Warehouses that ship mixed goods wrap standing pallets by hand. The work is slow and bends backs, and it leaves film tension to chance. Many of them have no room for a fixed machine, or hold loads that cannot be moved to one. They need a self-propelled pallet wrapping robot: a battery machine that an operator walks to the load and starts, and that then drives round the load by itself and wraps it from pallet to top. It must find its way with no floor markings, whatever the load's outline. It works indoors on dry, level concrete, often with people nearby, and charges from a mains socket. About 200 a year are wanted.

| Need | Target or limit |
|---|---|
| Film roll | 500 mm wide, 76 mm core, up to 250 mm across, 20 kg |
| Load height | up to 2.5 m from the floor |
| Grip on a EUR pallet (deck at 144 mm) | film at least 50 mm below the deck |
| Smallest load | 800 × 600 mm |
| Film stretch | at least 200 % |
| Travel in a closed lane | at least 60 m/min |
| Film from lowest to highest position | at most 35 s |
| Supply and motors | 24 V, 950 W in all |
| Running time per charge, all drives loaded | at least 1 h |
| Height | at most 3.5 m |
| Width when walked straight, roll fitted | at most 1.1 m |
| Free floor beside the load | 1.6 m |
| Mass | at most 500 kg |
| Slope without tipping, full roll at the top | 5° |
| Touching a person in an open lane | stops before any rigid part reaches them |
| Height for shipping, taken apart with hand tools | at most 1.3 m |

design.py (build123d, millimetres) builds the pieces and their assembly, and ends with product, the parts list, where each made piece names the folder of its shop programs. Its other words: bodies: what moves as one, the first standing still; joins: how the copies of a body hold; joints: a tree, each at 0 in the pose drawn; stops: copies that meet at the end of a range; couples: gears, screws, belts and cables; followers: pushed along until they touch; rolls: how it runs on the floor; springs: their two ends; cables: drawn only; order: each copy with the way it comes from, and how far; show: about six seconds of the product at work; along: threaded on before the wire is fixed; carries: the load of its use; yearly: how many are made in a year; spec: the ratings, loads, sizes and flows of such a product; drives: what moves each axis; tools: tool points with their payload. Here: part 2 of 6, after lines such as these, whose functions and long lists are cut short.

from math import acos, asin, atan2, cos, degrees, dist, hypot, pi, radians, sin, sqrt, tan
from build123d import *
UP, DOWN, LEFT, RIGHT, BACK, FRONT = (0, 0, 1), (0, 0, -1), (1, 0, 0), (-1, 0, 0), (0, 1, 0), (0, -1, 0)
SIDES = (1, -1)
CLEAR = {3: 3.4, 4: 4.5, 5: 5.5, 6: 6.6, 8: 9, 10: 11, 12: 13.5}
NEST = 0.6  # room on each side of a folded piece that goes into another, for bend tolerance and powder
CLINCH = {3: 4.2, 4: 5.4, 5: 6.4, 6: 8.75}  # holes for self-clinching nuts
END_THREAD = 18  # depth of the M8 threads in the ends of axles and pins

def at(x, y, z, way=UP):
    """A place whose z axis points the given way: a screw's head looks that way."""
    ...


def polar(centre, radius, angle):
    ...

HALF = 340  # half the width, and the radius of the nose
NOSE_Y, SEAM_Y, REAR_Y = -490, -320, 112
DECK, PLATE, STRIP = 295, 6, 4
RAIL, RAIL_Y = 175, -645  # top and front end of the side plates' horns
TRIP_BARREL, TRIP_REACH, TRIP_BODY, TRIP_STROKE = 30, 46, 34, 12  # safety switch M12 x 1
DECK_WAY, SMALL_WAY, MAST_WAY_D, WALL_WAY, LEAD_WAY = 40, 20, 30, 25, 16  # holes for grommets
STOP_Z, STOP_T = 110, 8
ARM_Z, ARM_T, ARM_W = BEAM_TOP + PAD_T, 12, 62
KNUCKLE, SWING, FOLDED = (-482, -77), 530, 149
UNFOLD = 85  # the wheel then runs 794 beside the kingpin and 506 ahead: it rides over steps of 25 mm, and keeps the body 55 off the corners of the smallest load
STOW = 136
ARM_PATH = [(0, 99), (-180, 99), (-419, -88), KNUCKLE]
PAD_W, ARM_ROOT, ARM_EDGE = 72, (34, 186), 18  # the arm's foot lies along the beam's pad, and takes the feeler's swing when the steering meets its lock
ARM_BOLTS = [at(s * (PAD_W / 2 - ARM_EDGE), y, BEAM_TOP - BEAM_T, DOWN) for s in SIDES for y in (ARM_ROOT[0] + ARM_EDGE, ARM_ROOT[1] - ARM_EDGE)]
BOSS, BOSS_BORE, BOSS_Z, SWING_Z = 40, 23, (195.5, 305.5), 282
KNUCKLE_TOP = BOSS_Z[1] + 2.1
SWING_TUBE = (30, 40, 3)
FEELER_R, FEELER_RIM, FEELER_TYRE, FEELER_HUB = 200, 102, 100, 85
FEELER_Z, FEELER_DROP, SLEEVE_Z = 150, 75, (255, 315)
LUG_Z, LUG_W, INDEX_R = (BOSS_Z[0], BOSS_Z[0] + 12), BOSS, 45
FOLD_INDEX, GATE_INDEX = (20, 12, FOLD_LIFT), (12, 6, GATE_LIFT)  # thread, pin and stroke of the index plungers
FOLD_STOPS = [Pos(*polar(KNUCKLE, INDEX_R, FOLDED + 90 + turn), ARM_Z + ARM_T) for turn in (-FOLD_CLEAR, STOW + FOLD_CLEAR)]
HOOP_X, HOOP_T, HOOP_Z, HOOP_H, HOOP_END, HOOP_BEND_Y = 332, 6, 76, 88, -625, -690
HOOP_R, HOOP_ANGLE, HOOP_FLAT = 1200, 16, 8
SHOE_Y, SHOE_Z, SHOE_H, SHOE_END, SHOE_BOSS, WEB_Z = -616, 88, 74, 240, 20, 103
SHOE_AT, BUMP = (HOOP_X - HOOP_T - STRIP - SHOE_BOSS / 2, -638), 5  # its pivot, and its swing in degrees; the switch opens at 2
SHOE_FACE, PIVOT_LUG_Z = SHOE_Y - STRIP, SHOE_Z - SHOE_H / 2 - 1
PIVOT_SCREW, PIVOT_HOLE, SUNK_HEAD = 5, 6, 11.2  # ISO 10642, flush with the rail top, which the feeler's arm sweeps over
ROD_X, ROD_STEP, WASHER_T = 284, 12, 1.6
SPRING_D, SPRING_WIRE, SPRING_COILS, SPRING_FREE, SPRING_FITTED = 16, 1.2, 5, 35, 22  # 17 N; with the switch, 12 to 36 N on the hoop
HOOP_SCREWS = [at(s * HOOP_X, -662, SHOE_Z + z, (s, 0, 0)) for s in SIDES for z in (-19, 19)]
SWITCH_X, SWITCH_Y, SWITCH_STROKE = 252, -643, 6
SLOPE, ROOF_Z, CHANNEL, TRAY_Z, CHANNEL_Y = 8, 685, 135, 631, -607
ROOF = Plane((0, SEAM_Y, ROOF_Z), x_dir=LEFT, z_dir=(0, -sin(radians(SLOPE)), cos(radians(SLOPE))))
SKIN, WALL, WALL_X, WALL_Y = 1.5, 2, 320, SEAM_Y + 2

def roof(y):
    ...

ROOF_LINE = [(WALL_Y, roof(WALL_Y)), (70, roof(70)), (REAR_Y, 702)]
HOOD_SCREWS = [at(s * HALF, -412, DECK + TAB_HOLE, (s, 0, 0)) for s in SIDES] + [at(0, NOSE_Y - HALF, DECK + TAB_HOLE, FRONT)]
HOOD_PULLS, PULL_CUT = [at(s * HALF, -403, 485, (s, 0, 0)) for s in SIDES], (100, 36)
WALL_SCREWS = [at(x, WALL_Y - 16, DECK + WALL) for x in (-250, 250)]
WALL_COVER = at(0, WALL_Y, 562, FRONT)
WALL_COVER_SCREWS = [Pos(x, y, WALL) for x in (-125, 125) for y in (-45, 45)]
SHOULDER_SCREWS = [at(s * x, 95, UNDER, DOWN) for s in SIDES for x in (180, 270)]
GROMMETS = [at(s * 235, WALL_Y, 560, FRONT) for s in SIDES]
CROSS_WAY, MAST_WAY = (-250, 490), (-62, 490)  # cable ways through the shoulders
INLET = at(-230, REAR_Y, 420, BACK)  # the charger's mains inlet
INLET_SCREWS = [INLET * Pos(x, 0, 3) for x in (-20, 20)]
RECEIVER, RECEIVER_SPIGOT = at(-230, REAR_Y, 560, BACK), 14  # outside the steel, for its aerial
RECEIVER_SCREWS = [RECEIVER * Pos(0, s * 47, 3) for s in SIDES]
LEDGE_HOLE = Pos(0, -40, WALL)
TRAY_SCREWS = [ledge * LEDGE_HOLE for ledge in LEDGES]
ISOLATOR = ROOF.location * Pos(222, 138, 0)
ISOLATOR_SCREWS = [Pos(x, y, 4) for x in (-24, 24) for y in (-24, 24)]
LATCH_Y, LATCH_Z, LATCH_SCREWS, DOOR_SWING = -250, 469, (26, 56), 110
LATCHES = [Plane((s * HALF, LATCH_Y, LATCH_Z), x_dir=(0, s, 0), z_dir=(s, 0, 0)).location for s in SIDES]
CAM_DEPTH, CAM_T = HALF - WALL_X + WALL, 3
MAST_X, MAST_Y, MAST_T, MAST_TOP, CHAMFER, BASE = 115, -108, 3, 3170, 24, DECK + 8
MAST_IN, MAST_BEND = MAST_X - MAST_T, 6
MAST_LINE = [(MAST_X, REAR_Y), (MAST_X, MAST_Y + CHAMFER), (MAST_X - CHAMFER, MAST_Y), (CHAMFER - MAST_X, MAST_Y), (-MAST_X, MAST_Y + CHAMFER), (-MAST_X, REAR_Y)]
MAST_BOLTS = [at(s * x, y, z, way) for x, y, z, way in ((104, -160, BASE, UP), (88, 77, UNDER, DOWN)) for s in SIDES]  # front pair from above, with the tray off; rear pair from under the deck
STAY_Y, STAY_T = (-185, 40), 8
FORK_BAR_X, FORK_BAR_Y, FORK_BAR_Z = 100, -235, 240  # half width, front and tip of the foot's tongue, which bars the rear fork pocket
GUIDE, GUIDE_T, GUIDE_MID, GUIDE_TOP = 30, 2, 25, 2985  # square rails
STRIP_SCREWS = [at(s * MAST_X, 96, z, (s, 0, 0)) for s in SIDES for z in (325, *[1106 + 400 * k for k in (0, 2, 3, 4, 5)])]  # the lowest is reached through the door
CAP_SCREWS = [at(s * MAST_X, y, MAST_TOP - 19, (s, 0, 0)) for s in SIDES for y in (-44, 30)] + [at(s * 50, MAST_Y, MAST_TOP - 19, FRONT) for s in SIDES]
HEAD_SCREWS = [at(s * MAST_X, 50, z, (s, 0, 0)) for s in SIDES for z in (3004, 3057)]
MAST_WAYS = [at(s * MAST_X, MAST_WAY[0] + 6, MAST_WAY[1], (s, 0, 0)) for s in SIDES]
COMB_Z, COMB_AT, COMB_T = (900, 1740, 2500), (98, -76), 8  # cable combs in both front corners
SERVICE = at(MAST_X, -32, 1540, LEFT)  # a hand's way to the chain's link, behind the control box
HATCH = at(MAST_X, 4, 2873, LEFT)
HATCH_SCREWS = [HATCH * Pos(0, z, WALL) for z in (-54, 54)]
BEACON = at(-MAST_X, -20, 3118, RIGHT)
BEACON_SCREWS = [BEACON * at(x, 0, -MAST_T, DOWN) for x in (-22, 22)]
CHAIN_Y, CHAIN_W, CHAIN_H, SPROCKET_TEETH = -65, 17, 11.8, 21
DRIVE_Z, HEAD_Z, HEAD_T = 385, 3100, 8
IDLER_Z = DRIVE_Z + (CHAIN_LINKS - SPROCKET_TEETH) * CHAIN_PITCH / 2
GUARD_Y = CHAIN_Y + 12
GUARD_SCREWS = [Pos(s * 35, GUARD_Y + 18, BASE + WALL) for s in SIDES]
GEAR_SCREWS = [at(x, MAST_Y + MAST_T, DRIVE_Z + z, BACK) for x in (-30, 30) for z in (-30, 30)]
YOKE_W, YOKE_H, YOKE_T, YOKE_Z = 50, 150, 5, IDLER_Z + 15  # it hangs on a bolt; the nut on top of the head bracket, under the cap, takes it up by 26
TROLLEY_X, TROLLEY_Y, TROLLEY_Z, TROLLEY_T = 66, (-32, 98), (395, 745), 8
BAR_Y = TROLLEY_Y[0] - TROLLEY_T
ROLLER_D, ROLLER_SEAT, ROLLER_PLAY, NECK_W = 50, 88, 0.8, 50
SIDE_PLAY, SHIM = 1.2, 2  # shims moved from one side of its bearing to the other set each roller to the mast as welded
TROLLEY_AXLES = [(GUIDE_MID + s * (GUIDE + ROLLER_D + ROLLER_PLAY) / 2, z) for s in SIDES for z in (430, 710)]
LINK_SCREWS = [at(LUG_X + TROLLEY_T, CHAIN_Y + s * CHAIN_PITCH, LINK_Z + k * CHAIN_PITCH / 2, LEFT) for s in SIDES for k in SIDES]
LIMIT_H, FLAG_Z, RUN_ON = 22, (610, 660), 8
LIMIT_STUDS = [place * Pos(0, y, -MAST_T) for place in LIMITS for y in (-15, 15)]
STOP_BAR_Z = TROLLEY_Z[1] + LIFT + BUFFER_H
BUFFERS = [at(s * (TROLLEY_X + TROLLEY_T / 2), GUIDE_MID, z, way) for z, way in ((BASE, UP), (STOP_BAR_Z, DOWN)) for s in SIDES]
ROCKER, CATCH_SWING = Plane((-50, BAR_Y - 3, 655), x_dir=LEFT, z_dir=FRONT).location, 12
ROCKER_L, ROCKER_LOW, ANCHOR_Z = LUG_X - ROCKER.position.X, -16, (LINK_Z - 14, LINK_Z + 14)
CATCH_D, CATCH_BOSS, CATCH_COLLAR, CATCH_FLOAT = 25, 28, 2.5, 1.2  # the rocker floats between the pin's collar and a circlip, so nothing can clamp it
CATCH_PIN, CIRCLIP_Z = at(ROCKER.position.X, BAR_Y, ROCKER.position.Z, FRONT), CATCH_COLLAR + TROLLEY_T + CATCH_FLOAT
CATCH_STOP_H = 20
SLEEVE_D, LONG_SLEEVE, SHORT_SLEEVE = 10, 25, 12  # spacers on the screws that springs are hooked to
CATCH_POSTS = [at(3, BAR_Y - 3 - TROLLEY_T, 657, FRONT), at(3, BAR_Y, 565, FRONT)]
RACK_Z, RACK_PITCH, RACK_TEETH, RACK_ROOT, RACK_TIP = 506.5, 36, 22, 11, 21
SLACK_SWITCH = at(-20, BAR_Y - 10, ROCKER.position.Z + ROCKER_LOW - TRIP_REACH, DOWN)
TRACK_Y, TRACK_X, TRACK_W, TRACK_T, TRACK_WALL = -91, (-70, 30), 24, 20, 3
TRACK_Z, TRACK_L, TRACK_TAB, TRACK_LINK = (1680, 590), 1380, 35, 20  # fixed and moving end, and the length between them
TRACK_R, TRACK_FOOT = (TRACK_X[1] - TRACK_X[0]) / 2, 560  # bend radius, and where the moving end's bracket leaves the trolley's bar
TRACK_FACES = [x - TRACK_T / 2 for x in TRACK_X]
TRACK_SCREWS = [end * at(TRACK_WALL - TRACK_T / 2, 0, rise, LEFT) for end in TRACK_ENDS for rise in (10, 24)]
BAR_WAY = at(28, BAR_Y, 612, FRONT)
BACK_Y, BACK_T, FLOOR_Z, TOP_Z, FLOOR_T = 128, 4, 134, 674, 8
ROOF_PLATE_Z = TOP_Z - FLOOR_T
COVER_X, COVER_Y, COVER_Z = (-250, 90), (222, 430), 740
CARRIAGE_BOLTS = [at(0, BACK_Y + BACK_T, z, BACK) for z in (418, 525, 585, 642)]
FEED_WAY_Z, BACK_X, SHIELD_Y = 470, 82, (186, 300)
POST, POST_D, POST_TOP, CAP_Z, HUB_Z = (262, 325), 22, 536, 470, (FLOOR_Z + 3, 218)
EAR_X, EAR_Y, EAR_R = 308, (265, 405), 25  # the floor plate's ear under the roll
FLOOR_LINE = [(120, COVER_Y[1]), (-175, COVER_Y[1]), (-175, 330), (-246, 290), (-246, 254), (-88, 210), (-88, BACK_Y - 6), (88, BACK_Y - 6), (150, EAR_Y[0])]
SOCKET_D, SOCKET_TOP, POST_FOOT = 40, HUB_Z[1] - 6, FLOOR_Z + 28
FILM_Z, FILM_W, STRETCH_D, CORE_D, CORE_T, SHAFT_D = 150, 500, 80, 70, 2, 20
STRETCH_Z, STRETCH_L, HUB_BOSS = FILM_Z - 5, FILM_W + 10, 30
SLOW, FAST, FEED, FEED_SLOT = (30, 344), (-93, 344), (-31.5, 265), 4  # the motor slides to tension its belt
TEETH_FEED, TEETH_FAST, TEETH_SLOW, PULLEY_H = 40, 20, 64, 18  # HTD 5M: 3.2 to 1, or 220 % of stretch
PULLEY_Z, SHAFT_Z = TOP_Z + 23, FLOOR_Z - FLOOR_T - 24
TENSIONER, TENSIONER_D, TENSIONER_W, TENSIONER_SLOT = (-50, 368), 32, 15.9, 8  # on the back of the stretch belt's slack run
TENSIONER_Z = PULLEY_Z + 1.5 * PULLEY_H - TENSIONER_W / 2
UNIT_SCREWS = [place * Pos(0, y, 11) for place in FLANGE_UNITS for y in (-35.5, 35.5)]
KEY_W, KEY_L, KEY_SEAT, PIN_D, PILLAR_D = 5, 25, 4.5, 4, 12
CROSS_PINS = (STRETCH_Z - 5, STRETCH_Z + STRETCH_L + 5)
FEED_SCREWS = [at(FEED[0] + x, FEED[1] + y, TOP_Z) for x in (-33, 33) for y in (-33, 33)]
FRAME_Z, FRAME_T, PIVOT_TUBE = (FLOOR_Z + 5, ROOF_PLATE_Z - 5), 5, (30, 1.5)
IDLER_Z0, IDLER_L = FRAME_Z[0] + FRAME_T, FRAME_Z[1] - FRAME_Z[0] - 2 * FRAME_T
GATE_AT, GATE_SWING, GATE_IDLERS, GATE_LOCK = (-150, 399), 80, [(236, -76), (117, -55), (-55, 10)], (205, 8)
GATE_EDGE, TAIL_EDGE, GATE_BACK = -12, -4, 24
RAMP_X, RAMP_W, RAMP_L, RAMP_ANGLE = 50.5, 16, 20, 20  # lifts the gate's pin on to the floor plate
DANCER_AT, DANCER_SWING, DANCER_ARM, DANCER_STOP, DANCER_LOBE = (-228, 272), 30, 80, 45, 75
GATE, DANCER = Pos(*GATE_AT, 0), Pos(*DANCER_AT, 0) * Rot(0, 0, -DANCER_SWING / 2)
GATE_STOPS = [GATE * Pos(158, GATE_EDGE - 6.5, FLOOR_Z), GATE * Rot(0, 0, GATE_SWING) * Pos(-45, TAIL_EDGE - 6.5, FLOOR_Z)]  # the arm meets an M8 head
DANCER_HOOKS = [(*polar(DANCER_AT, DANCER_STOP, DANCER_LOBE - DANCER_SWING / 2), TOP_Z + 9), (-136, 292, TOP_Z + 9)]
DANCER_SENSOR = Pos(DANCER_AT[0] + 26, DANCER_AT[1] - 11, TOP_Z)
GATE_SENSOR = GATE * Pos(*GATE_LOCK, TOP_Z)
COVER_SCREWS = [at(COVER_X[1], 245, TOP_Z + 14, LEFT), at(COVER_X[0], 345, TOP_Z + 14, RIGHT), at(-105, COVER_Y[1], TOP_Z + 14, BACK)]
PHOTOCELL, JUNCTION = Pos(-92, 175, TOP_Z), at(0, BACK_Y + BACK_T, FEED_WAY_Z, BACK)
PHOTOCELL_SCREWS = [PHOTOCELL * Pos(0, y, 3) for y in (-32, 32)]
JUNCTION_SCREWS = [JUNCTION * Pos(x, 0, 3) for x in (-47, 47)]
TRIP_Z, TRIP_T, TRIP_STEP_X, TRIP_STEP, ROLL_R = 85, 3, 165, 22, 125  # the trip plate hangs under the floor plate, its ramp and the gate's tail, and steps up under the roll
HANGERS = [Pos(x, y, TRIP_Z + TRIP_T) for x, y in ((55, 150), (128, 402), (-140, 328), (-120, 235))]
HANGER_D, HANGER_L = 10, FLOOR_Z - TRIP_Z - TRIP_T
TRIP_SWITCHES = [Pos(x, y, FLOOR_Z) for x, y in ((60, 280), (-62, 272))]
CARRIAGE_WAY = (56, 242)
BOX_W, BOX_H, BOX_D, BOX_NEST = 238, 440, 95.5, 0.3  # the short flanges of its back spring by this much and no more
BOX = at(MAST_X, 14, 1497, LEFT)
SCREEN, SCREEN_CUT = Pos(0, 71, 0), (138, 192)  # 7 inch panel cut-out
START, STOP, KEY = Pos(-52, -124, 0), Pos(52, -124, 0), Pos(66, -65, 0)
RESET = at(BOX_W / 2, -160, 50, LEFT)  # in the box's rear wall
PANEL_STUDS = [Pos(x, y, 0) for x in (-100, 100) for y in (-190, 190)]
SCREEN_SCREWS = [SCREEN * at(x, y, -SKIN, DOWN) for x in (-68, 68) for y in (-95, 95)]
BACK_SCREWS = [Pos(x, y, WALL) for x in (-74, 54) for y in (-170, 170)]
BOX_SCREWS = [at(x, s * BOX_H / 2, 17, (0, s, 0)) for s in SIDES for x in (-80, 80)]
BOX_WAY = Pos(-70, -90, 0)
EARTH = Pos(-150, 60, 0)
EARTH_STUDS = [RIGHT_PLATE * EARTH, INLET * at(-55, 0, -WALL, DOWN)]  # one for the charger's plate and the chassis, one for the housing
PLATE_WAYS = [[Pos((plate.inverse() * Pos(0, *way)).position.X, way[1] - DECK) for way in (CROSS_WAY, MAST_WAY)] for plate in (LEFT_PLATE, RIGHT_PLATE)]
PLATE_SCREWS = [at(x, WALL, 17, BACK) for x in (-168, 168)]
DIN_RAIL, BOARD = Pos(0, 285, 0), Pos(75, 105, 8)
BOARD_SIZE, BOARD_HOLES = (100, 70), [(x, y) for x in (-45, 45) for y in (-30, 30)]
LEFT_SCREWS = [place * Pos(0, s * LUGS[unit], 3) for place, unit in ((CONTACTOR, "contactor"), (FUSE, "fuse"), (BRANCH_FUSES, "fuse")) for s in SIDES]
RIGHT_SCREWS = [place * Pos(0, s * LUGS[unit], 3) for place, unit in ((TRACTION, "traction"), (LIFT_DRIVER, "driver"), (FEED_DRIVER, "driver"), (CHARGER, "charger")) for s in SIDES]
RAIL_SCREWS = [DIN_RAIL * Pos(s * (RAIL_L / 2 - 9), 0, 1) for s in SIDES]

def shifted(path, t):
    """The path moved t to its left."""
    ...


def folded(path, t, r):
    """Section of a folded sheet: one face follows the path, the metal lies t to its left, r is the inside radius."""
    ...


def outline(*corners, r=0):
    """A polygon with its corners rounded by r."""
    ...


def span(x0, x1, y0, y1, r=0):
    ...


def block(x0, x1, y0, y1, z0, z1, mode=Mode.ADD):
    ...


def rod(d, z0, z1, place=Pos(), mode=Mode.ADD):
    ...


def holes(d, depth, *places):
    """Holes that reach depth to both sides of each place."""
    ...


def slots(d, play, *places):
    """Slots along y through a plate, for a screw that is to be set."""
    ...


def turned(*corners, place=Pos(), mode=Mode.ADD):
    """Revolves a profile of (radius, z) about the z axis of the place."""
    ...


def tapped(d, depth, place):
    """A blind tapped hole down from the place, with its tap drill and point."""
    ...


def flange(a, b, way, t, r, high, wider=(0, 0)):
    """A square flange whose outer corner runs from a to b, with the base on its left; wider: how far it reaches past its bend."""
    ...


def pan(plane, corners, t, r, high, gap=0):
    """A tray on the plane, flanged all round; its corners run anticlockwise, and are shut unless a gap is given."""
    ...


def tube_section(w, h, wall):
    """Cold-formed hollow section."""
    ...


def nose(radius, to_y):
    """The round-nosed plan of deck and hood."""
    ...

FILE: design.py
# Feeler


def make_feeler_arm():
    with BuildPart() as arm:
        with BuildSketch(Plane.XY.offset(ARM_Z)) as plan:
            for a, b in zip(ARM_PATH, ARM_PATH[1:]):
                SlotCenterPoint(((a[0] + b[0]) / 2, (a[1] + b[1]) / 2), b, ARM_W)
            with Locations(KNUCKLE):
                Circle(60)
            add(span(-PAD_W / 2, PAD_W / 2, *ARM_ROOT, 6))
            fillet([plan.vertices().sort_by_distance((-PAD_W / 2, ARM_PATH[0][1] + s * ARM_W / 2, 0))[0] for s in SIDES], 20)
        extrude(amount=ARM_T)
        holes(10, 40, *ARM_BOLTS)
        holes(18.2, 20, Pos(*KNUCKLE, ARM_Z))
        holes(8, 20, *FOLD_STOPS)
        holes(FOLD_INDEX[1] + 0.5, 20, *[Pos(*polar(KNUCKLE, INDEX_R, FOLDED + 90 + turn), ARM_Z) for turn in (0, UNFOLD, STOW)])
    return arm.part


def make_knuckle_pin():
    top = KNUCKLE_TOP - ARM_Z - ARM_T
    with BuildPart() as pin:
        turned((0, -ARM_T - 4), (8, -ARM_T - 4), (9, -ARM_T - 3), (9, 0), (9.97, 0), (9.97, top - 1), (9, top), (0, top))
        tapped(8, END_THREAD, Pos(0, 0, top))
    return pin.part


def make_knuckle_boss():
    with BuildPart() as boss:
        block(-BOSS / 2, BOSS / 2, -BOSS / 2, BOSS / 2, *BOSS_Z)
        Hole(BOSS_BORE / 2, 400)
    return boss.part


def make_spindle_boss():
    with BuildPart() as boss:
        block(-BOSS / 2, BOSS / 2, -BOSS / 2, BOSS / 2, *SLEEVE_Z)
        Hole(BOSS_BORE / 2, 400)
        holes(8, 12, at(BOSS / 2, 0, SWING_Z, LEFT))
    return boss.part


def make_swing_tube():
    with BuildPart() as tube:
        extrude(Plane.YZ * tube_section(*SWING_TUBE), SWING - BOSS)
    return tube.part


def make_lock_lug():
    with BuildPart() as lug:
        with BuildSketch(Plane.XY.offset(LUG_Z[0])):
            add(span(-LUG_W / 2, LUG_W / 2, BOSS / 2, INDEX_R))
            with Locations((0, INDEX_R)):
                Circle(LUG_W / 2)
        extrude(amount=LUG_Z[1] - LUG_Z[0])
        holes(FOLD_INDEX[0], 20, Pos(0, INDEX_R, LUG_Z[0]))
    return lug.part


def make_feeler_spindle():
    collar, top, slide = SLEEVE_Z[0] - FEELER_Z, SLEEVE_Z[1] + FEELER_DROP - FEELER_Z, BOSS_BORE / 2 - 0.05
    with BuildPart() as spindle:
        turned((0, 0.3), (9, 0.3), (9.99, 1.3), (9.99, FEELER_HUB), (13, FEELER_HUB), (13, FEELER_HUB + 3), (14.5, FEELER_HUB + 4.5), (14.5, collar), (slide, collar),
               (slide, top - 1), (slide - 1, top), (0, top))
        tapped(8, END_THREAD, Pos(0, 0, top))
        tapped(8, END_THREAD, at(0, 0, 0.3, DOWN))
    return spindle.part


# Bumper


def make_bumper_hoop():
    slant = radians(HOOP_ANGLE)
    side = (HOOP_X - HOOP_R, HOOP_BEND_Y)
    x, y = polar(side, HOOP_R, -HOOP_ANGLE)
    x, y = x - HOOP_FLAT * sin(slant), y - HOOP_FLAT * cos(slant)
    tip_r, tip = x / cos(slant), (0, y + x * tan(slant))
    with BuildPart() as hoop:
        with BuildSketch():
            for inset, mode in ((0, Mode.ADD), (HOOP_T, Mode.SUBTRACT)):
                with BuildLine():
                    leg = Polyline((0, HOOP_END), (HOOP_X - inset, HOOP_END), (HOOP_X - inset, HOOP_BEND_Y))
                    flank = CenterArc(side, HOOP_R - inset, 0, -HOOP_ANGLE)
                    flat = Line(flank @ 1, polar(tip, tip_r - inset, -HOOP_ANGLE))
                    mirror([*leg.edges(), flank, flat], Plane.YZ)
                    CenterArc(tip, tip_r - inset, -HOOP_ANGLE, 2 * HOOP_ANGLE - 180)
                make_face(mode=mode)
        extrude(amount=HOOP_H / 2, both=True)
        holes(CLEAR[5], 10, *[Pos(0, 0, -HOOP_Z) * screw for screw in HOOP_SCREWS])
    return hoop.part


def make_bumper_shoe():
    with BuildPart() as shoe:
        extrude(folded([(HOOP_X - HOOP_T, -682), (HOOP_X - HOOP_T, SHOE_Y), (SHOE_END, SHOE_Y)], STRIP, STRIP), SHOE_H / 2, both=True)
        slots(9, 2.5, at(ROD_X + 1, SHOE_Y, 0, FRONT) * Rot(0, 0, 90))
        holes(CLEAR[5], 12, *[Pos(0, 0, -SHOE_Z) * screw for screw in HOOP_SCREWS[:2]])
    return shoe.part


def make_shoe_boss():
    with BuildPart() as boss:
        Box(SHOE_BOSS, SHOE_BOSS, SHOE_H)
        Hole(7)
    return boss.part


def make_shoe_web():  # stiffens the shoe, and shields the switch from below
    boss, front = SHOE_AT[0] - SHOE_BOSS / 2, SWITCH_Y - 7
    with BuildPart() as web:
        extrude(outline((boss, SHOE_FACE), (SHOE_END, SHOE_FACE), (216, front + 10), (216, front), (boss, front)), STRIP / 2, both=True)
    return web.part


def make_bumper_pin():  # stands between the lug and the rail top
    collar, top = SHOE_H + 2.2, RAIL - STRIP - PIVOT_LUG_Z
    with BuildPart() as pin:
        turned((0, 0), (5.4, 0), (5.97, 0.6), (5.97, collar), (7.95, collar), (7.95, top - 0.5), (7.45, top), (0, top))
        tapped(PIVOT_SCREW, 14, Pos(0, 0, top))
        tapped(6, 14, at(0, 0, 0, DOWN))
    return pin.part


def make_bumper_rod():  # the shoe swings between its washer and its step
    turn, seat = radians(BUMP), STRIP + SPRING_FITTED
    step = round(STRIP + (SHOE_AT[0] - ROD_X + ROD_STEP / 2) * tan(turn) - (SHOE_FACE - SHOE_AT[1]) * (1 / cos(turn) - 1), 1)
    with BuildPart() as bar:
        turned((0, -15), (2.2, -15), (3, -14.2), (3, -2), (2.3, -2), (2.3, 0), (4, 0), (4, step), (ROD_STEP / 2, step), (ROD_STEP / 2, seat), (9, seat), (9, seat + 3.5),
               (8.5, seat + 4), (0, seat + 4))
    return bar.part


def make_bumper_spring():
    with BuildPart() as spring:
        rod(SPRING_D, 0, SPRING_FITTED)
        Hole(SPRING_D / 2 - SPRING_WIRE)
    return spring.part


# Hood: welded and ground flush


def make_hood_skirt():
    with BuildPart() as skirt:
        with BuildSketch(Plane.XY.offset(DECK)):
            add(nose(HALF, SEAM_Y))
            add(nose(HALF - SKIN, 0), mode=Mode.SUBTRACT)
        extrude(amount=ROOF_Z)
        split(bisect_by=ROOF.offset(-SKIN), keep=Keep.BOTTOM)
        holes(CLEAR[6], 5, *HOOD_SCREWS)
        with Locations(*HOOD_PULLS):
            Box(*PULL_CUT, 10, mode=Mode.SUBTRACT)
    return skirt.part


def make_hood_top():
    stretch = 1 / cos(radians(SLOPE))
    with BuildPart() as top:
        with BuildSketch(ROOF):
            with Locations((0, (NOSE_Y - SEAM_Y) * stretch)):
                Ellipse(HALF, HALF * stretch)
            add(span(-HALF, HALF, (NOSE_Y - SEAM_Y) * stretch, HALF), mode=Mode.SUBTRACT)
            add(span(-HALF, HALF, (NOSE_Y - SEAM_Y) * stretch, 0))
            add(span(-CHANNEL, CHANNEL, (CHANNEL_Y - 3 - SEAM_Y) * stretch, 1), mode=Mode.SUBTRACT)
        extrude(amount=-SKIN)
        floor = [(SEAM_Y, TRAY_Z), (CHANNEL_Y, roof(CHANNEL_Y)), (CHANNEL_Y - 10, roof(CHANNEL_Y - 10))]
        extrude(Plane.YZ * folded(floor, SKIN, 3), CHANNEL - SKIN, both=True)
    return top.part


def make_hood_cheek():
    tip = CHANNEL_Y + 6
    with BuildPart() as cheek:
        extrude(Plane.YZ * outline((SEAM_Y, TRAY_Z - SKIN), (SEAM_Y, ROOF_Z), (tip, roof(tip)), (tip, roof(CHANNEL_Y) - 2)), SKIN / 2, both=True)
    return cheek.part


# Rear housing


def make_front_wall():
    top, edge, foot = roof(WALL_Y) - WALL / cos(radians(SLOPE)), WALL_X - 2 * WALL, DECK + 2 * WALL
    with BuildPart() as wall:
        face = outline((-edge, foot), (edge, foot), (edge, top), (CHANNEL, top), (CHANNEL, TRAY_Z), (-CHANNEL, TRAY_Z), (-CHANNEL, top), (-edge, top))
        extrude(Plane.XZ.offset(-WALL_Y) * face, -WALL)
        flange((WALL_X, WALL_Y, top), (WALL_X, WALL_Y, foot), BACK, WALL, WALL, 24)
        flange((-WALL_X, WALL_Y, foot), (-WALL_X, WALL_Y, top), BACK, WALL, WALL, 24)
        flange((-edge, WALL_Y + WALL, DECK), (edge, WALL_Y + WALL, DECK), FRONT, WALL, WALL, 29)
        holes(CLEAR[6], 5, *WALL_SCREWS)
        holes(WALL_WAY, 5, *GROMMETS)
        extrude(WALL_COVER * span(-110, 110, -50, 50, 10), -WALL, mode=Mode.SUBTRACT)
        holes(CLINCH[5], 6, *[WALL_COVER * screw for screw in WALL_COVER_SCREWS])
    return wall.part


def make_wall_cover():
    with BuildPart() as cover:
        extrude(span(-140, 140, -65, 65, 3), WALL)
        holes(CLEAR[5], 5, *WALL_COVER_SCREWS)
    return cover.part


def shoulder(side):
    with BuildPart() as sheet:
        section = folded([(82, DECK), (REAR_Y, DECK), *ROOF_LINE[::-1]], WALL, WALL)
        extrude(Plane.YZ.offset(side * CHANNEL) * section, side * (WALL_X - CHANNEL))
        holes(CLINCH[6], 12, *SHOULDER_SCREWS)
        if side > 0:
            holes(12, 5, ISOLATOR)
            holes(CLEAR[4], 10, *[ISOLATOR * screw for screw in ISOLATOR_SCREWS])
        else:
            extrude(INLET * span(-14, 14, -10, 10, 3), -WALL, mode=Mode.SUBTRACT)  # IEC 60320 C14
            holes(CLINCH[3], 6, *INLET_SCREWS)
            holes(4, 6, EARTH_STUDS[1])
            holes(CLINCH[4], 6, *RECEIVER_SCREWS)
            holes(SMALL_WAY, 5, RECEIVER)
    return sheet.part


def make_shoulder_left():
    return shoulder(1)


def make_shoulder_right():
    return shoulder(-1)


def make_shoulder_cheek():
    start = WALL_Y + WALL
    edge = shifted([(REAR_Y, 340), *ROOF_LINE[:0:-1], (start + 0.3, roof(start + 0.3))], WALL)
    with BuildPart() as cheek:
        with BuildSketch(Plane.YZ) as face:
            add(outline(*edge[:-1], (start, roof(start) - WALL / cos(radians(SLOPE))), (start, 340)))
            fillet(face.vertices().sort_by(Axis.Y)[-2:], 3)
        extrude(amount=WALL / 2, both=True)
        holes(50, 5, *[at(0, *way, LEFT) for way in (CROSS_WAY, MAST_WAY)])
    return cheek.part


def make_tray():
    half = [(CHANNEL - 1, WALL_Y + WALL + 1), (CHANNEL - 1, STAY_Y[0] - 2), (MAST_X - 1, STAY_Y[0] - 2), (MAST_X - 1, MAST_Y + CHAMFER - 4), (MAST_X - CHAMFER + 1, MAST_Y - 2)]
    with BuildPart() as tray:
        extrude(outline(*half, *[(-x, y) for x, y in half[::-1]]), -WALL)
        holes(CLEAR[5], 5, *[Pos(0, 0, -TRAY_Z) * screw for screw in TRAY_SCREWS])
    return tray.part


def make_tray_ledge():
    with BuildPart() as ledge:
        extrude(span(-10, 10, -55, 55), -PLATE)
        holes(5, 10, LEDGE_HOLE)
    return ledge.part


def door(side):
    corners = [(WALL_Y, DECK + 2), (REAR_Y, DECK + 2), *ROOF_LINE[::-1]]
    face = Plane((side * HALF, 0, 0), x_dir=(0, -side, 0), z_dir=(-side, 0, 0))
    latch = LATCHES[SIDES.index(side)]
    with BuildPart() as sheet:
        pan(face, [(-side * y, z) for y, z in corners[::-side]], SKIN, SKIN, HALF - WALL_X - 2)
        holes(18.4, 5, latch)
        holes(CLEAR[4], 5, *[latch * Pos(0, y) for y in LATCH_SCREWS])
    return sheet.part


def make_door_left():
    return door(1)


def make_door_right():
    return door(-1)


def make_latch_cam():
    with BuildPart() as cam:
        with BuildSketch():
            SlotCenterPoint((24, 0), (48, 0), 20)
            Rectangle(8.2, 8.2, mode=Mode.SUBTRACT)
        extrude(amount=-CAM_T)
    return cam.part


# Mast


def make_mast():
    with BuildPart() as mast:
        extrude(Plane.XY.offset(BASE) * folded(MAST_LINE[::-1], MAST_T, MAST_BEND), MAST_TOP - BASE)
        holes(CLEAR[5], 5, *STRIP_SCREWS, *CAP_SCREWS)
        holes(CLEAR[6], 5, *HEAD_SCREWS)
        holes(CLEAR[8], 5, *GEAR_SCREWS)
        holes(CLEAR[4], 5, *BEACON_SCREWS)
        holes(CLINCH[5], 6, *[BOX * screw for screw in BACK_SCREWS])
        holes(CLINCH[4], 6, *HATCH_SCREWS)
        holes(4, 6, *LIMIT_STUDS)
        holes(40, 5, at(0, MAST_Y, DRIVE_Z, FRONT))
        holes(MAST_WAY_D, 5, BOX * BOX_WAY, *MAST_WAYS)
        holes(12, 5, BEACON)
        extrude(HATCH * span(-36, 4, -42, 42, 6), 5, both=True, mode=Mode.SUBTRACT)
        extrude(SERVICE * span(-36, 36, -70, 70, 15), 5, both=True, mode=Mode.SUBTRACT)
    return mast.part


def make_mast_foot():  # narrower than the housing's channel, so that the mast lifts out for shipping
    with BuildPart() as foot:
        extrude(Plane.XY.offset(DECK) * span(-128, 128, STAY_Y[0] - 5, REAR_Y), BASE - DECK)
        back = FORK_BAR_Y + BASE - DECK
        extrude(Plane.YZ * folded([(back, FORK_BAR_Z), (back, DECK), (STAY_Y[0], DECK)], BASE - DECK, 8), FORK_BAR_X, both=True)
        holes(CLEAR[12], 20, *MAST_BOLTS)
        holes(6, 12, *BUFFERS[:2], *GUARD_SCREWS)
    return foot.part


def make_mast_stay():  # welded to the foot on its outer side, clear of the bolt's head
    with BuildPart() as stay:
        extrude(Plane.YZ * outline((STAY_Y[0], BASE), (STAY_Y[1], BASE), *[(y, roof(y) - 6) for y in STAY_Y[::-1]]), STAY_T / 2, both=True)
        holes(54, 10, at(0, *MAST_WAY, LEFT))
    return stay.part


def make_guide_rail():  # welded in with a spacing jig between the two
    with BuildPart() as rail:
        extrude(tube_section(GUIDE, GUIDE, GUIDE_T), GUIDE_TOP - BASE)
    return rail.part


def make_cable_comb():  # the cables are tied to it
    (x, y), (front, corner) = COMB_AT, shifted(MAST_LINE[::-1], MAST_T)[3:5]
    with BuildPart() as comb:
        with BuildSketch() as plan:
            add(outline(front, corner, (MAST_IN, y + 18), (x - 14, y + 18), (x - 14, front[1])))
            fillet([plan.vertices().sort_by_distance((*fold, 0))[0] for fold in (front, corner)], MAST_BEND + 2)
        extrude(amount=COMB_T / 2, both=True)
        holes(SMALL_WAY, COMB_T, Pos(x, y))
    return comb.part


def make_track_trough():  # its lip keeps the energy chain away from the lift chain
    wall, lip = TRACK_FACES[0] - WALL, TRACK_Y + TRACK_W / 2 + 1.5 + WALL
    with BuildPart() as trough:
        section = folded([(wall + 26, lip), (wall, lip), (wall, MAST_Y + MAST_T)], WALL, 1.5)
        extrude(Plane.XY.offset(TRACK_Z[0] + TRACK_TAB) * section, -1200)
        holes(CLINCH[4], 8, *TRACK_SCREWS[:2])
    return trough.part


def make_catch_rack():  # one of three lengths on the mast's right wall
    teeth = [(x, k * RACK_PITCH + z) for k in range(RACK_TEETH) for x, z in ((RACK_ROOT, 16), (RACK_TIP, 30), (RACK_TIP, RACK_PITCH), (RACK_ROOT, RACK_PITCH))]
    end = RACK_TEETH * RACK_PITCH
    with BuildPart() as rack:
        extrude(Plane.XZ * outline((0, 0), (RACK_ROOT, 0), *teeth[:-1], (0, end)), TROLLEY_T)
    return rack.part


def mast_strip(side):
    """Closes the mast's back, but for the trolley's slot."""
    path = [(side * MAST_IN, 82), (side * MAST_IN, REAR_Y), (side * 34, REAR_Y)]
    with BuildPart() as strip:
        extrude(Plane.XY.offset(BASE + 6) * folded(path[::side], WALL, WALL), MAST_TOP - 35 - BASE - 6)
        holes(CLINCH[5], 8, *STRIP_SCREWS)
    return strip.part


def make_mast_strip_left():
    return mast_strip(1)


def make_mast_strip_right():
    return mast_strip(-1)


def make_mast_cap():
    with BuildPart() as cap:
        inside = shifted(MAST_LINE[::-1], MAST_T + NEST)
        pan(Plane((0, 0, MAST_TOP), x_dir=LEFT, z_dir=DOWN), [(x, -y) for x, y in inside[::-1]], WALL, WALL, 30, gap=3)
        holes(CLINCH[5], 8, *CAP_SCREWS)
    return cap.part


def make_hatch():
    with BuildPart() as hatch:
        extrude(span(-47, 47, -62, 62, 4), WALL)
        holes(CLEAR[4], 5, *[HATCH.inverse() * screw for screw in HATCH_SCREWS])
    return hatch.part


def make_head_bracket():  # stands on the rails
    leg = MAST_IN - NEST
    with BuildPart() as bracket:
        section = folded([(leg, GUIDE_TOP), (leg, HEAD_Z), (-leg, HEAD_Z), (-leg, GUIDE_TOP)], HEAD_T, 12)
        extrude(Plane.XZ.offset(80) * section, -150)
        holes(6, 15, *HEAD_SCREWS)
        holes(CLEAR[12], 10, Pos(0, CHAIN_Y, HEAD_Z))
        holes(12, 10, Pos(0, 0, HEAD_Z))  # takes an M12 lifting eye to DIN 580
    return bracket.part


def make_stop_bar():
    with BuildPart() as bar:
        extrude(Plane.XY.offset(STOP_BAR_Z) * span(HEAD_T + NEST - MAST_IN, MAST_IN - NEST - HEAD_T, GUIDE_MID - 12, GUIDE_MID + 12), STOP_T)
        holes(6, 10, *BUFFERS[2:])
    return bar.part


def make_chain_guard():  # keeps fingers out of the drive sprocket's nip
    with BuildPart() as guard:
        extrude(Plane.YZ * folded([(GUARD_Y, DRIVE_Z + 72), (GUARD_Y, BASE), (GUARD_Y + 30, BASE)], WALL, WALL), 62, both=True)
        holes(CLEAR[6], 5, *GUARD_SCREWS)
    return guard.part


def make_yoke_guide():  # keeps the yoke from turning while the chain is taken up
    with BuildPart() as guide:
        extrude(Plane.XZ * span(-25, 25, -80, 0), -HEAD_T)
    return guide.part


def make_idler_yoke():
    with BuildPart() as yoke:
        extrude(Plane.YZ * tube_section(YOKE_W, YOKE_H, YOKE_T), 20, both=True)
        holes(12.2, 40, at(0, 0, IDLER_Z - YOKE_Z, FRONT))
        holes(CLEAR[12], 10, Pos(0, 0, YOKE_H / 2))
    return yoke.part


# Trolley


def make_trolley_cheek():
    with BuildPart() as cheek:
        extrude(Plane.YZ * span(*TROLLEY_Y, *TROLLEY_Z), TROLLEY_T / 2, both=True)
        holes(16.2, 10, *[at(0, y, z, LEFT) for y, z in TROLLEY_AXLES])
        extrude(Plane.YZ * span(-15, 72, 460, 680, 20), 10, both=True, mode=Mode.SUBTRACT)
    return cheek.part


def make_trolley_web():
    with BuildPart() as web:
        extrude(Plane.XZ * span(-TROLLEY_X, TROLLEY_X, *TROLLEY_Z), TROLLEY_T)
        holes(8, 200, *CARRIAGE_BOLTS)
        holes(20, 10, at(0, 0, FEED_WAY_Z, FRONT))
    return web.part


def make_trolley_bar():
    """Carries the catch; its wing is the limit switches' flag, and its notch clears the idler's yoke."""
    side, top = TROLLEY_X + TROLLEY_T, ANCHOR_Z[1] + CATCH_STOP_H
    with BuildPart() as bar:
        extrude(Plane.XZ * outline((-side, 550), (side, 550), (side, FLAG_Z[0]), (106, FLAG_Z[0]), (106, FLAG_Z[1]), (side, FLAG_Z[1]), (side, top), (30, top), (30, 676), (-26, 676), (-26, 688), (-side, 688), r=3), TROLLEY_T)
        holes(CATCH_D, 100, ROCKER)
        holes(6, 100, CATCH_POSTS[1])
        holes(SMALL_WAY, 100, BAR_WAY)
    return bar.part

def make_catch_rocker():  # the pawl's underside lies level when it has tipped
    with BuildPart() as rocker:
        with BuildSketch():
            add(outline((5, 27), (-27, -5), (-30, -57), (-36.5, -71), (-35, -79), (8, -70), (22, ROCKER_LOW), (ROCKER_L, ROCKER_LOW), (ROCKER_L, 14), (28, 22)))
            Circle(CATCH_BOSS)
        extrude(amount=TROLLEY_T)
        Hole(CATCH_D / 2)
        holes(6, 20, ROCKER.inverse() * CATCH_POSTS[0])
    return rocker.part


def make_chain_anchor():  # welded across the rocker's end; the chain draws it up against its stop
    back, foot = ROCKER.position.Y, ROCKER.position.Z + ROCKER_LOW
    with BuildPart() as anchor:
        extrude(Plane.YZ * outline((back, foot), (back, ANCHOR_Z[1]), (CHAIN_Y - 22, ANCHOR_Z[1]), (CHAIN_Y - 22, ANCHOR_Z[0]), (back - 11, ANCHOR_Z[0]), (back - 11, foot)), TROLLEY_T)
        holes(CLEAR[4], 100, *LINK_SCREWS)
    return anchor.part


def make_catch_stop():
    with BuildPart() as stop:
        extrude(Plane.YZ * span(-35, 0, 0, CATCH_STOP_H), TROLLEY_T)
    return stop.part


def make_catch_pin():  # its full shank goes through the bar and is welded behind it; greased journal, groove to DIN 471
    shank, groove, back, wide = CATCH_D / 2 - 0.1, 23.9 / 2, -TROLLEY_T - 4, 1.3
    end = CIRCLIP_Z + wide + 1.8
    with BuildPart() as pin:
        turned((0, back), (shank - 1, back), (shank, back + 1), (shank, 0), (17.4, 0), (17.4, CATCH_COLLAR), (shank, CATCH_COLLAR), (shank, CIRCLIP_Z),
               (groove, CIRCLIP_Z), (groove, CIRCLIP_Z + wide), (shank, CIRCLIP_Z + wide), (shank, end - 0.3), (shank - 0.3, end), (0, end))
    return pin.part


def make_switch_shelf():
    with BuildPart() as shelf:
        extrude(span(-12, 12, -13, BAR_Y - SLACK_SWITCH.position.Y), PLATE)
        Hole(6)
    return shelf.part


def make_track_bracket():  # rises from under the catch to the energy chain's end link
    near, far, top = TRACK_Y + 10, TRACK_Y - 10, TRACK_Z[1] + TRACK_TAB
    with BuildPart() as bracket:
        extrude(Plane.YZ * outline((BAR_Y, TRACK_FOOT), (BAR_Y, TRACK_FOOT + TRACK_TAB), (near, top), (far, top), (far, TRACK_Z[1]), (near, TRACK_Z[1])), -STRIP)
        holes(4, 100, *TRACK_SCREWS[2:])
    return bracket.part


def make_trolley_axle():
    collar, end = ROLLER_SEAT - SHIM, ROLLER_SEAT + 10 + SHIM
    with BuildPart() as axle:
        half = [(7.95, collar), (6, collar), (6, end - 0.7), (5.5, end - 0.2), (0, end - 0.2)]
        turned(*[(r, -z) for r, z in half[::-1]], *half)
        for s in SIDES:
            tapped(8, END_THREAD, at(0, 0, s * (end - 0.2), (0, 0, s)))
    return axle.part


def make_guide_roller():  # seat for a 6201 bearing; its shoulder and the flange keep the roller on
    rim, flank = ROLLER_D / 2, MAST_IN - GUIDE - SIDE_PLAY - ROLLER_SEAT
    with BuildPart() as roller:
        turned((16.5, flank - 4), (33, flank - 4), (34, flank - 3), (34, flank), (rim, flank), (rim, 15), (rim - 1, 16), (13, 16), (13, 10), (15.96, 10), (15.96, flank - 3.5))
    return roller.part


def make_trolley_neck():
    with BuildPart() as neck:
        block(-NECK_W / 2, NECK_W / 2, TROLLEY_Y[1], BACK_Y, 400, 660)
        holes(CLEAR[8], 50, *CARRIAGE_BOLTS)
        holes(19, 50, JUNCTION)
    return neck.part


# Film carriage


def make_carriage_back():
    with BuildPart() as back:
        section = folded([(-BACK_X, BACK_Y + 70), (-BACK_X, BACK_Y), (BACK_X, BACK_Y), (BACK_X, BACK_Y + 70)], BACK_T, BACK_T)
        extrude(Plane.XY.offset(FLOOR_Z) * section, ROOF_PLATE_Z - FLOOR_Z)
        holes(CLEAR[8], 10, *CARRIAGE_BOLTS)
        holes(20, 10, JUNCTION)
        holes(4, 12, *JUNCTION_SCREWS)
    return back.part


def make_nip_shield():
    with BuildPart() as shield:
        extrude(Plane.YZ * span(*SHIELD_Y, FLOOR_Z, ROOF_PLATE_Z), WALL / 2, both=True)
    return shield.part


def make_slow_shield():  # folds in to 4 mm from the slow roller, so that no finger fits
    with BuildPart() as shield:
        section = folded([polar(SLOW, STRETCH_D / 2 + 4, -42), (BACK_X, SHIELD_Y[1] - 1), (BACK_X, SHIELD_Y[0])], WALL, WALL)
        extrude(Plane.XY.offset(FLOOR_Z) * section, ROOF_PLATE_Z - FLOOR_Z)
    return shield.part


def make_carriage_floor():
    with BuildPart() as floor:
        with BuildSketch(Plane.XY.offset(FLOOR_Z)) as plan:
            add(outline((EAR_X, EAR_Y[1]), *FLOOR_LINE, (EAR_X, EAR_Y[0])))
            fillet(plan.vertices().group_by(Axis.X)[-1], EAR_R)
            add(span(-66, 30, 146, 246, 15), mode=Mode.SUBTRACT)
        extrude(amount=FLOOR_T, dir=DOWN)
        holes(12.2, 10, Pos(*POST, FLOOR_Z))
        holes(26, 10, *[Pos(*p, FLOOR_Z) for p in (SLOW, FAST)])
        holes(8, 25, *UNIT_SCREWS, *GATE_STOPS)
        holes(CLEAR[6], 10, *[Pos(*p, FLOOR_Z) for p in (GATE_AT, DANCER_AT)])
        holes(GATE_INDEX[1] + 1, 10, GATE * Pos(*GATE_LOCK, FLOOR_Z))
        holes(HANGER_D + 1, HANGER_L, *HANGERS)
        holes(12, 10, *TRIP_SWITCHES)
    return floor.part


def make_gate_ramp():
    with BuildPart() as ramp:
        extrude(Plane.YZ * outline((0, 0), (RAMP_L, 0), (RAMP_L, FLOOR_T - RAMP_L * tan(radians(RAMP_ANGLE))), (0, FLOOR_T)), RAMP_W / 2, both=True)
    return ramp.part


def make_trip_plate():  # whatever the carriage or its roll comes down on lifts it against a switch
    edge, right, back, step = FLOOR_LINE[-1][0], FLOOR_LINE[3][0], COVER_Y[1] + RAMP_L, TRIP_Z + TRIP_STEP
    with BuildPart() as plate:
        extrude(Plane.XZ * folded([(right - 10, TRIP_Z), (TRIP_STEP_X, TRIP_Z), (TRIP_STEP_X + TRIP_STEP, step), (POST[0] + ROLL_R + 10, step)], TRIP_T, 4), -back - 10)
        with BuildSketch() as plan:
            add(outline(POST, (200, COVER_Y[1]), (edge, COVER_Y[1]), (FLOOR_LINE[0][0], back), (right, back), *FLOOR_LINE[4:-1], (160, 288)))
            fillet(plan.vertices().filter_by(lambda corner: corner.X < edge), 5)
            with Locations(POST):
                Circle(ROLL_R)
        extrude(amount=FLOOR_Z, dir=UP, mode=Mode.INTERSECT)
        holes(CLEAR[5], 5, *HANGERS)
        holes(26, 5, Pos(*POST, step))
    return plate.part


def make_trip_hanger():  # its shoulder stops the trip plate's rise
    stem, foot = HANGER_D / 2, HANGER_L - FLOOR_T - TRIP_STROKE
    with BuildPart() as hanger:
        turned((0, 0), (7.45, 0), (7.95, 0.5), (7.95, foot), (stem, foot), (stem, HANGER_L - 0.5), (stem - 0.5, HANGER_L), (0, HANGER_L))
        tapped(5, 11, Pos(0, 0, HANGER_L))
        tapped(5, 11, at(0, 0, 0, DOWN))
    return hanger.part


def make_carriage_top():
    with BuildPart() as top:
        with BuildSketch(Plane.XY.offset(ROOF_PLATE_Z)):
            add(outline((-110, BACK_Y - 6), (COVER_X[1], BACK_Y - 6), (COVER_X[1], COVER_Y[1]), (COVER_X[0], COVER_Y[1]), (COVER_X[0], COVER_Y[0]), (-110, COVER_Y[0]), r=3))
            add(span(-66, 66, 146, 208, 15), mode=Mode.SUBTRACT)
            with BuildLine(mode=Mode.PRIVATE) as track:  # the slot's ends are the dancer's stops
                play = degrees(1 / DANCER_STOP)
                CenterArc(DANCER_AT, DANCER_STOP, DANCER_LOBE - DANCER_SWING / 2 + play, DANCER_SWING - 2 * play)
            SlotArc(track.edge(), SLEEVE_D + 2, mode=Mode.SUBTRACT)
        extrude(amount=FLOOR_T)
        holes(26, 10, *[Pos(*p, TOP_Z) for p in (SLOW, FAST)])
        slots(35, FEED_SLOT, Pos(*FEED, TOP_Z))
        slots(CLEAR[6], FEED_SLOT, *FEED_SCREWS)
        slots(CLEAR[8], TENSIONER_SLOT, Pos(*TENSIONER, TOP_Z))
        holes(8, 25, *UNIT_SCREWS)
        holes(CLEAR[6], 10, *[Pos(*p, TOP_Z) for p in (GATE_AT, DANCER_AT)])
        holes(6, 25, Pos(DANCER_HOOKS[1]))
        holes(12, 10, DANCER_SENSOR, GATE_SENSOR)
        holes(4, 12, *PHOTOCELL_SCREWS)
        holes(SMALL_WAY, 10, Pos(*CARRIAGE_WAY, TOP_Z))
    return top.part


def make_cover_tab():
    with BuildPart() as tab:
        extrude(span(-10, 10, -10, 14), -PLATE)
        Hole(2.5)
    return tab.part


def make_carriage_cover():
    with BuildPart() as cover:
        corners = [(COVER_X[0], -COVER_Y[1]), (COVER_X[1], -COVER_Y[1]), (COVER_X[1], -COVER_Y[0]), (COVER_X[0], -COVER_Y[0])]
        pan(Plane((0, 0, COVER_Z), x_dir=LEFT, z_dir=DOWN), corners, SKIN, SKIN, COVER_Z - TOP_Z)
        holes(CLEAR[5], 5, *COVER_SCREWS)
    return cover.part


def make_gate_arm():
    fingers = [corner for x, y in GATE_IDLERS[1::-1] for corner in ((x - 11, GATE_EDGE), (x - 11, y - 11), (x + 11, y - 11), (x + 11, GATE_EDGE))]
    with BuildPart() as arm:
        extrude(outline((-67, TAIL_EDGE), (-22, TAIL_EDGE), (-14, -19), (16, -19), (22, GATE_EDGE), *fingers, (220, GATE_BACK), (-67, GATE_BACK), r=4), FRAME_T)
        Hole(8)
        holes(CLEAR[6], 10, *[Pos(*p) for p in GATE_IDLERS])
        holes(GATE_INDEX[0], 10, Pos(*GATE_LOCK))
    return arm.part


def make_gate_guard():  # runs 6 mm behind both stretch rollers, and turns in to the first idler
    (x, y), back = GATE_IDLERS[0], GATE_EDGE + 3
    with BuildPart() as guard:
        extrude(folded([(16, back), (x - 5, back), (x - 5, y + 21)], SKIN, SKIN), IDLER_L)
    return guard.part


def make_dancer_arm():  # its front edge sweeps across the sensor
    tip = DANCER_ARM + 11
    with BuildPart() as arm:
        extrude(outline((-18, -18), (12, -18), (18, -11), (tip, -11), (tip, 11), (30, 11), (22, 54), (0, 54), (-18, 14), r=4), FRAME_T)
        Hole(8)
        holes(CLEAR[6], 10, Pos(DANCER_ARM, 0))
        holes(6, 10, Pos(*polar((0, 0), DANCER_STOP, DANCER_LOBE)))
    return arm.part


def make_pivot_tube():  # keeps the upper and lower arms in line
    with BuildPart() as tube:
        rod(PIVOT_TUBE[0], 0, IDLER_L)
        Hole(PIVOT_TUBE[0] / 2 - PIVOT_TUBE[1])
    return tube.part


def make_pillar():
    with BuildPart() as pillar:
        rod(PILLAR_D, FLOOR_Z, ROOF_PLATE_Z)
        tapped(6, 14, Pos(0, 0, ROOF_PLATE_Z))
        tapped(6, 14, at(0, 0, FLOOR_Z, DOWN))
    return pillar.part


def make_pivot_bush():  # its collar is caught between arm and plate
    with BuildPart() as bush:
        turned((6.1, -FRAME_T), (7.5, -FRAME_T), (8.04, 0.6 - FRAME_T), (8.04, 0), (11, 0), (11, 4.7), (6.6, 4.7), (6.1, 4.2))
    return bush.part


def make_roller_tube():
    with BuildPart() as tube:
        rod(CORE_D, 0, STRETCH_L)
        Hole(CORE_D / 2 - CORE_T)
    return tube.part


def make_roller_cover():
    with BuildPart() as cover:
        rod(STRETCH_D, 0, STRETCH_L)
        Hole(CORE_D / 2)
    return cover.part


def make_roller_hub():
    rim, boss = CORE_D / 2 - CORE_T - 0.1, HUB_BOSS / 2
    with BuildPart() as hub:
        turned((10.5, -8), (rim - 1, -8), (rim, -7), (rim, 0), (boss, 0), (boss, 9.5), (boss - 0.5, 10), (10.5, 10), (10, 9.5), (10, -7.5))
        holes(PIN_D, 20, at(0, 0, STRETCH_Z - CROSS_PINS[0], FRONT))
    return hub.part


def make_roller_shaft():  # keyway for a 5 x 5 key to DIN 6885; the screw in its end clamps the pulleys
    top, journal = PULLEY_Z + 2 * PULLEY_H - 0.3, (SHAFT_D - 0.02) / 2
    with BuildPart() as shaft:
        turned((0, SHAFT_Z), (journal - 1, SHAFT_Z), (journal, SHAFT_Z + 1), (journal, PULLEY_Z), (7.49, PULLEY_Z), (7.49, top - 0.5), (7, top), (0, top))
        tapped(5, 11, Pos(0, 0, top))
        holes(PIN_D, 20, *[at(0, 0, z, FRONT) for z in CROSS_PINS])
        with BuildSketch(Plane.YZ.offset(KEY_SEAT)):
            with Locations((0, PULLEY_Z + PULLEY_H)):
                SlotOverall(KEY_L, KEY_W, rotation=90)
        extrude(amount=KEY_W, mode=Mode.SUBTRACT)
    return shaft.part


def make_tensioner_post():
    seat = TENSIONER_Z - TOP_Z
    top = seat + TENSIONER_W - 0.3
    with BuildPart() as post:
        turned((0, 0), (8.45, 0), (8.95, 0.5), (8.95, seat), (6, seat), (6, top - 0.5), (5.5, top), (0, top))
        tapped(5, 11, Pos(0, 0, top))
        tapped(8, END_THREAD, at(0, 0, 0, DOWN))
    return post.part


def make_post_socket():  # the post stands in it, and the hub turns on it
    high, seat, rim, bore = SOCKET_TOP - FLOOR_Z, POST_FOOT - FLOOR_Z, SOCKET_D / 2 - 0.1, POST_D / 2 + 0.05
    with BuildPart() as socket:
        turned((6.5, 0), (rim, 0), (rim, high - 1), (rim - 1, high), (bore + 0.5, high), (bore + 0.5, high - 0.5), (bore, high - 1), (bore, seat), (6.5, seat))
    return socket.part


def make_roll_post():
    tip, neck, top = FLOOR_Z - FLOOR_T - 9 - POST_FOOT, CAP_Z - POST_FOOT, POST_TOP - POST_FOOT
    with BuildPart() as post:
        turned((0, tip), (4.6, tip), (6, tip + 1.4), (6, -3), (4.6, -3), (4.6, 0), (POST_D / 2 - 0.6, 0), (POST_D / 2, 0.6), (POST_D / 2, neck), (7.95, neck),
               (7.95, top - 0.5), (7.45, top), (0, top))
        tapped(8, END_THREAD, Pos(0, 0, top))
    return post.part


def make_roll_hub():  # takes the film's 76 mm core, which stands on its lip
    high, lip, web, bore = HUB_Z[1] - HUB_Z[0], FILM_Z - HUB_Z[0], SOCKET_TOP - HUB_Z[0], SOCKET_D / 2 + 0.1
    with BuildPart() as hub:
        turned((bore + 0.5, 0), (41, 0), (41, lip), (37.5, lip), (37.5, high - 6), (34, high), (POST_D / 2 + 0.5, high), (POST_D / 2 + 0.5, web), (bore, web), (bore, 0.5))
    return hub.part


def make_roll_cap():  # centres the upper half of the 76 mm core
    high = POST_TOP - CAP_Z - 0.4
    with BuildPart() as cap:
        turned((8.6, 0), (36.5, 0), (37.5, 1), (37.5, 40), (22, high), (8.1, high), (8.1, 0.5))
    return cap.part


# Control box


def make_box_back():
    reach = BOX_H / 2 - SKIN - BOX_NEST
    with BuildPart() as back:
        extrude(Plane.YZ * folded([(-reach, 28), (-reach, 0), (reach, 0), (reach, 28)], WALL, WALL), BOX_W / 2 - SKIN - 1, both=True)
        holes(CLEAR[5], 5, *BACK_SCREWS)
        holes(CLINCH[4], 5, *BOX_SCREWS)
        holes(MAST_WAY_D + 8, 5, BOX_WAY)
    return back.part


def make_control_box():
    x, y = BOX_W / 2, BOX_H / 2
    with BuildPart() as box:
        pan(Plane((0, 0, BOX_D), x_dir=LEFT, z_dir=DOWN), [(-x, -y), (x, -y), (x, y), (-x, y)], SKIN, SKIN, BOX_D - 0.5)
        extrude(span(-92, 92, -180, 180, 8), BOX_D, mode=Mode.SUBTRACT)
        holes(CLEAR[4], 5, *BOX_SCREWS, *[Pos(0, 0, BOX_D) * stud for stud in PANEL_STUDS])
        holes(22.4, 5, RESET)  # IEC 60947-5-1 mounting hole
    return box.part


def screen_cut(less=0):
    with BuildSketch() as cut:
        Rectangle(SCREEN_CUT[0] - less, SCREEN_CUT[1] - less)
        chamfer(cut.vertices(), 12)
    return SCREEN * cut.sketch


def make_control_panel():
    with BuildPart() as panel:
        extrude(span(-114, 114, -205, 205, 2), -SKIN)
        extrude(screen_cut(), -SKIN, mode=Mode.SUBTRACT)
        holes(22.4, 5, START, STOP)  # IEC 60947-5-1 mounting holes
        holes(16.2, 5, KEY)
        holes(4, 5, *PANEL_STUDS)
        holes(CLEAR[3], 5, *SCREEN_SCREWS)
    return panel.part


# Electrics plates and the relay board


def electrics_plate(screws, ways):
    extrude(Plane.YZ * folded([(0, 28), (0, -WALL), (365, -WALL)], WALL, WALL), 180, both=True)
    holes(CLEAR[6], 5, *PLATE_SCREWS)
    holes(CLINCH[4], 6, *screws)
    holes(DECK_WAY, 5, *ways)


def make_control_plate():
    with BuildPart() as plate:
        electrics_plate(LEFT_SCREWS + RAIL_SCREWS, PLATE_WAYS[0])
        holes(4.2, 12, *[BOARD * Pos(*hole) for hole in BOARD_HOLES])  # standoffs
    return plate.part


def make_drive_plate():
    with BuildPart() as plate:
        electrics_plate(RIGHT_SCREWS, PLATE_WAYS[1])
        holes(4, 6, EARTH)
    return plate.part


def make_relay_board():
    with BuildPart() as board:
        with BuildSketch():
            Rectangle(*BOARD_SIZE)
            with Locations(*BOARD_HOLES):
                Circle(1.6, mode=Mode.SUBTRACT)
        extrude(amount=1.6)
    return board.part


# Bought: fasteners and bearings

CAP_HEADS = {3: 5.5, 4: 7, 5: 8.5, 6: 10, 8: 13, 10: 16, 12: 18}
BUTTON_HEADS = {3: 5.7, 4: 7.6, 5: 9.5, 6: 10.5, 8: 14}
HEX_HEADS = {6: 4, 8: 5.3, 10: 6.4, 12: 7.5}
CLINCH_BODIES = {3: (6.3, 1.5), 4: (7.9, 2), 5: (8.7, 2), 6: (11.1, 4.1)}
BUTTON_DEPTH = 38
NUTS = {4: 3.2, 5: 4.7, 6: 5.2, 8: 6.8, 10: 8.4, 12: 10.8, 20: 18}


def hexagon(flats, z0, z1, mode=Mode.ADD):
    with BuildSketch(Plane.XY.offset(z0)) as section:
        RegularPolygon(flats / 2, 6, major_radius=False)
    extrude(section.sketch, z1 - z0, mode=mode)


def make_cap_screw(d, length):
    with BuildPart() as screw:
        turned((0, -length), (d / 2, -length), (d / 2, 0), (CAP_HEADS[d] / 2, 0), (CAP_HEADS[d] / 2, 0.9 * d), (0.45 * CAP_HEADS[d], d), (0, d))
        hexagon(0.8 * d, 0.45 * d, d, Mode.SUBTRACT)
    return screw.part
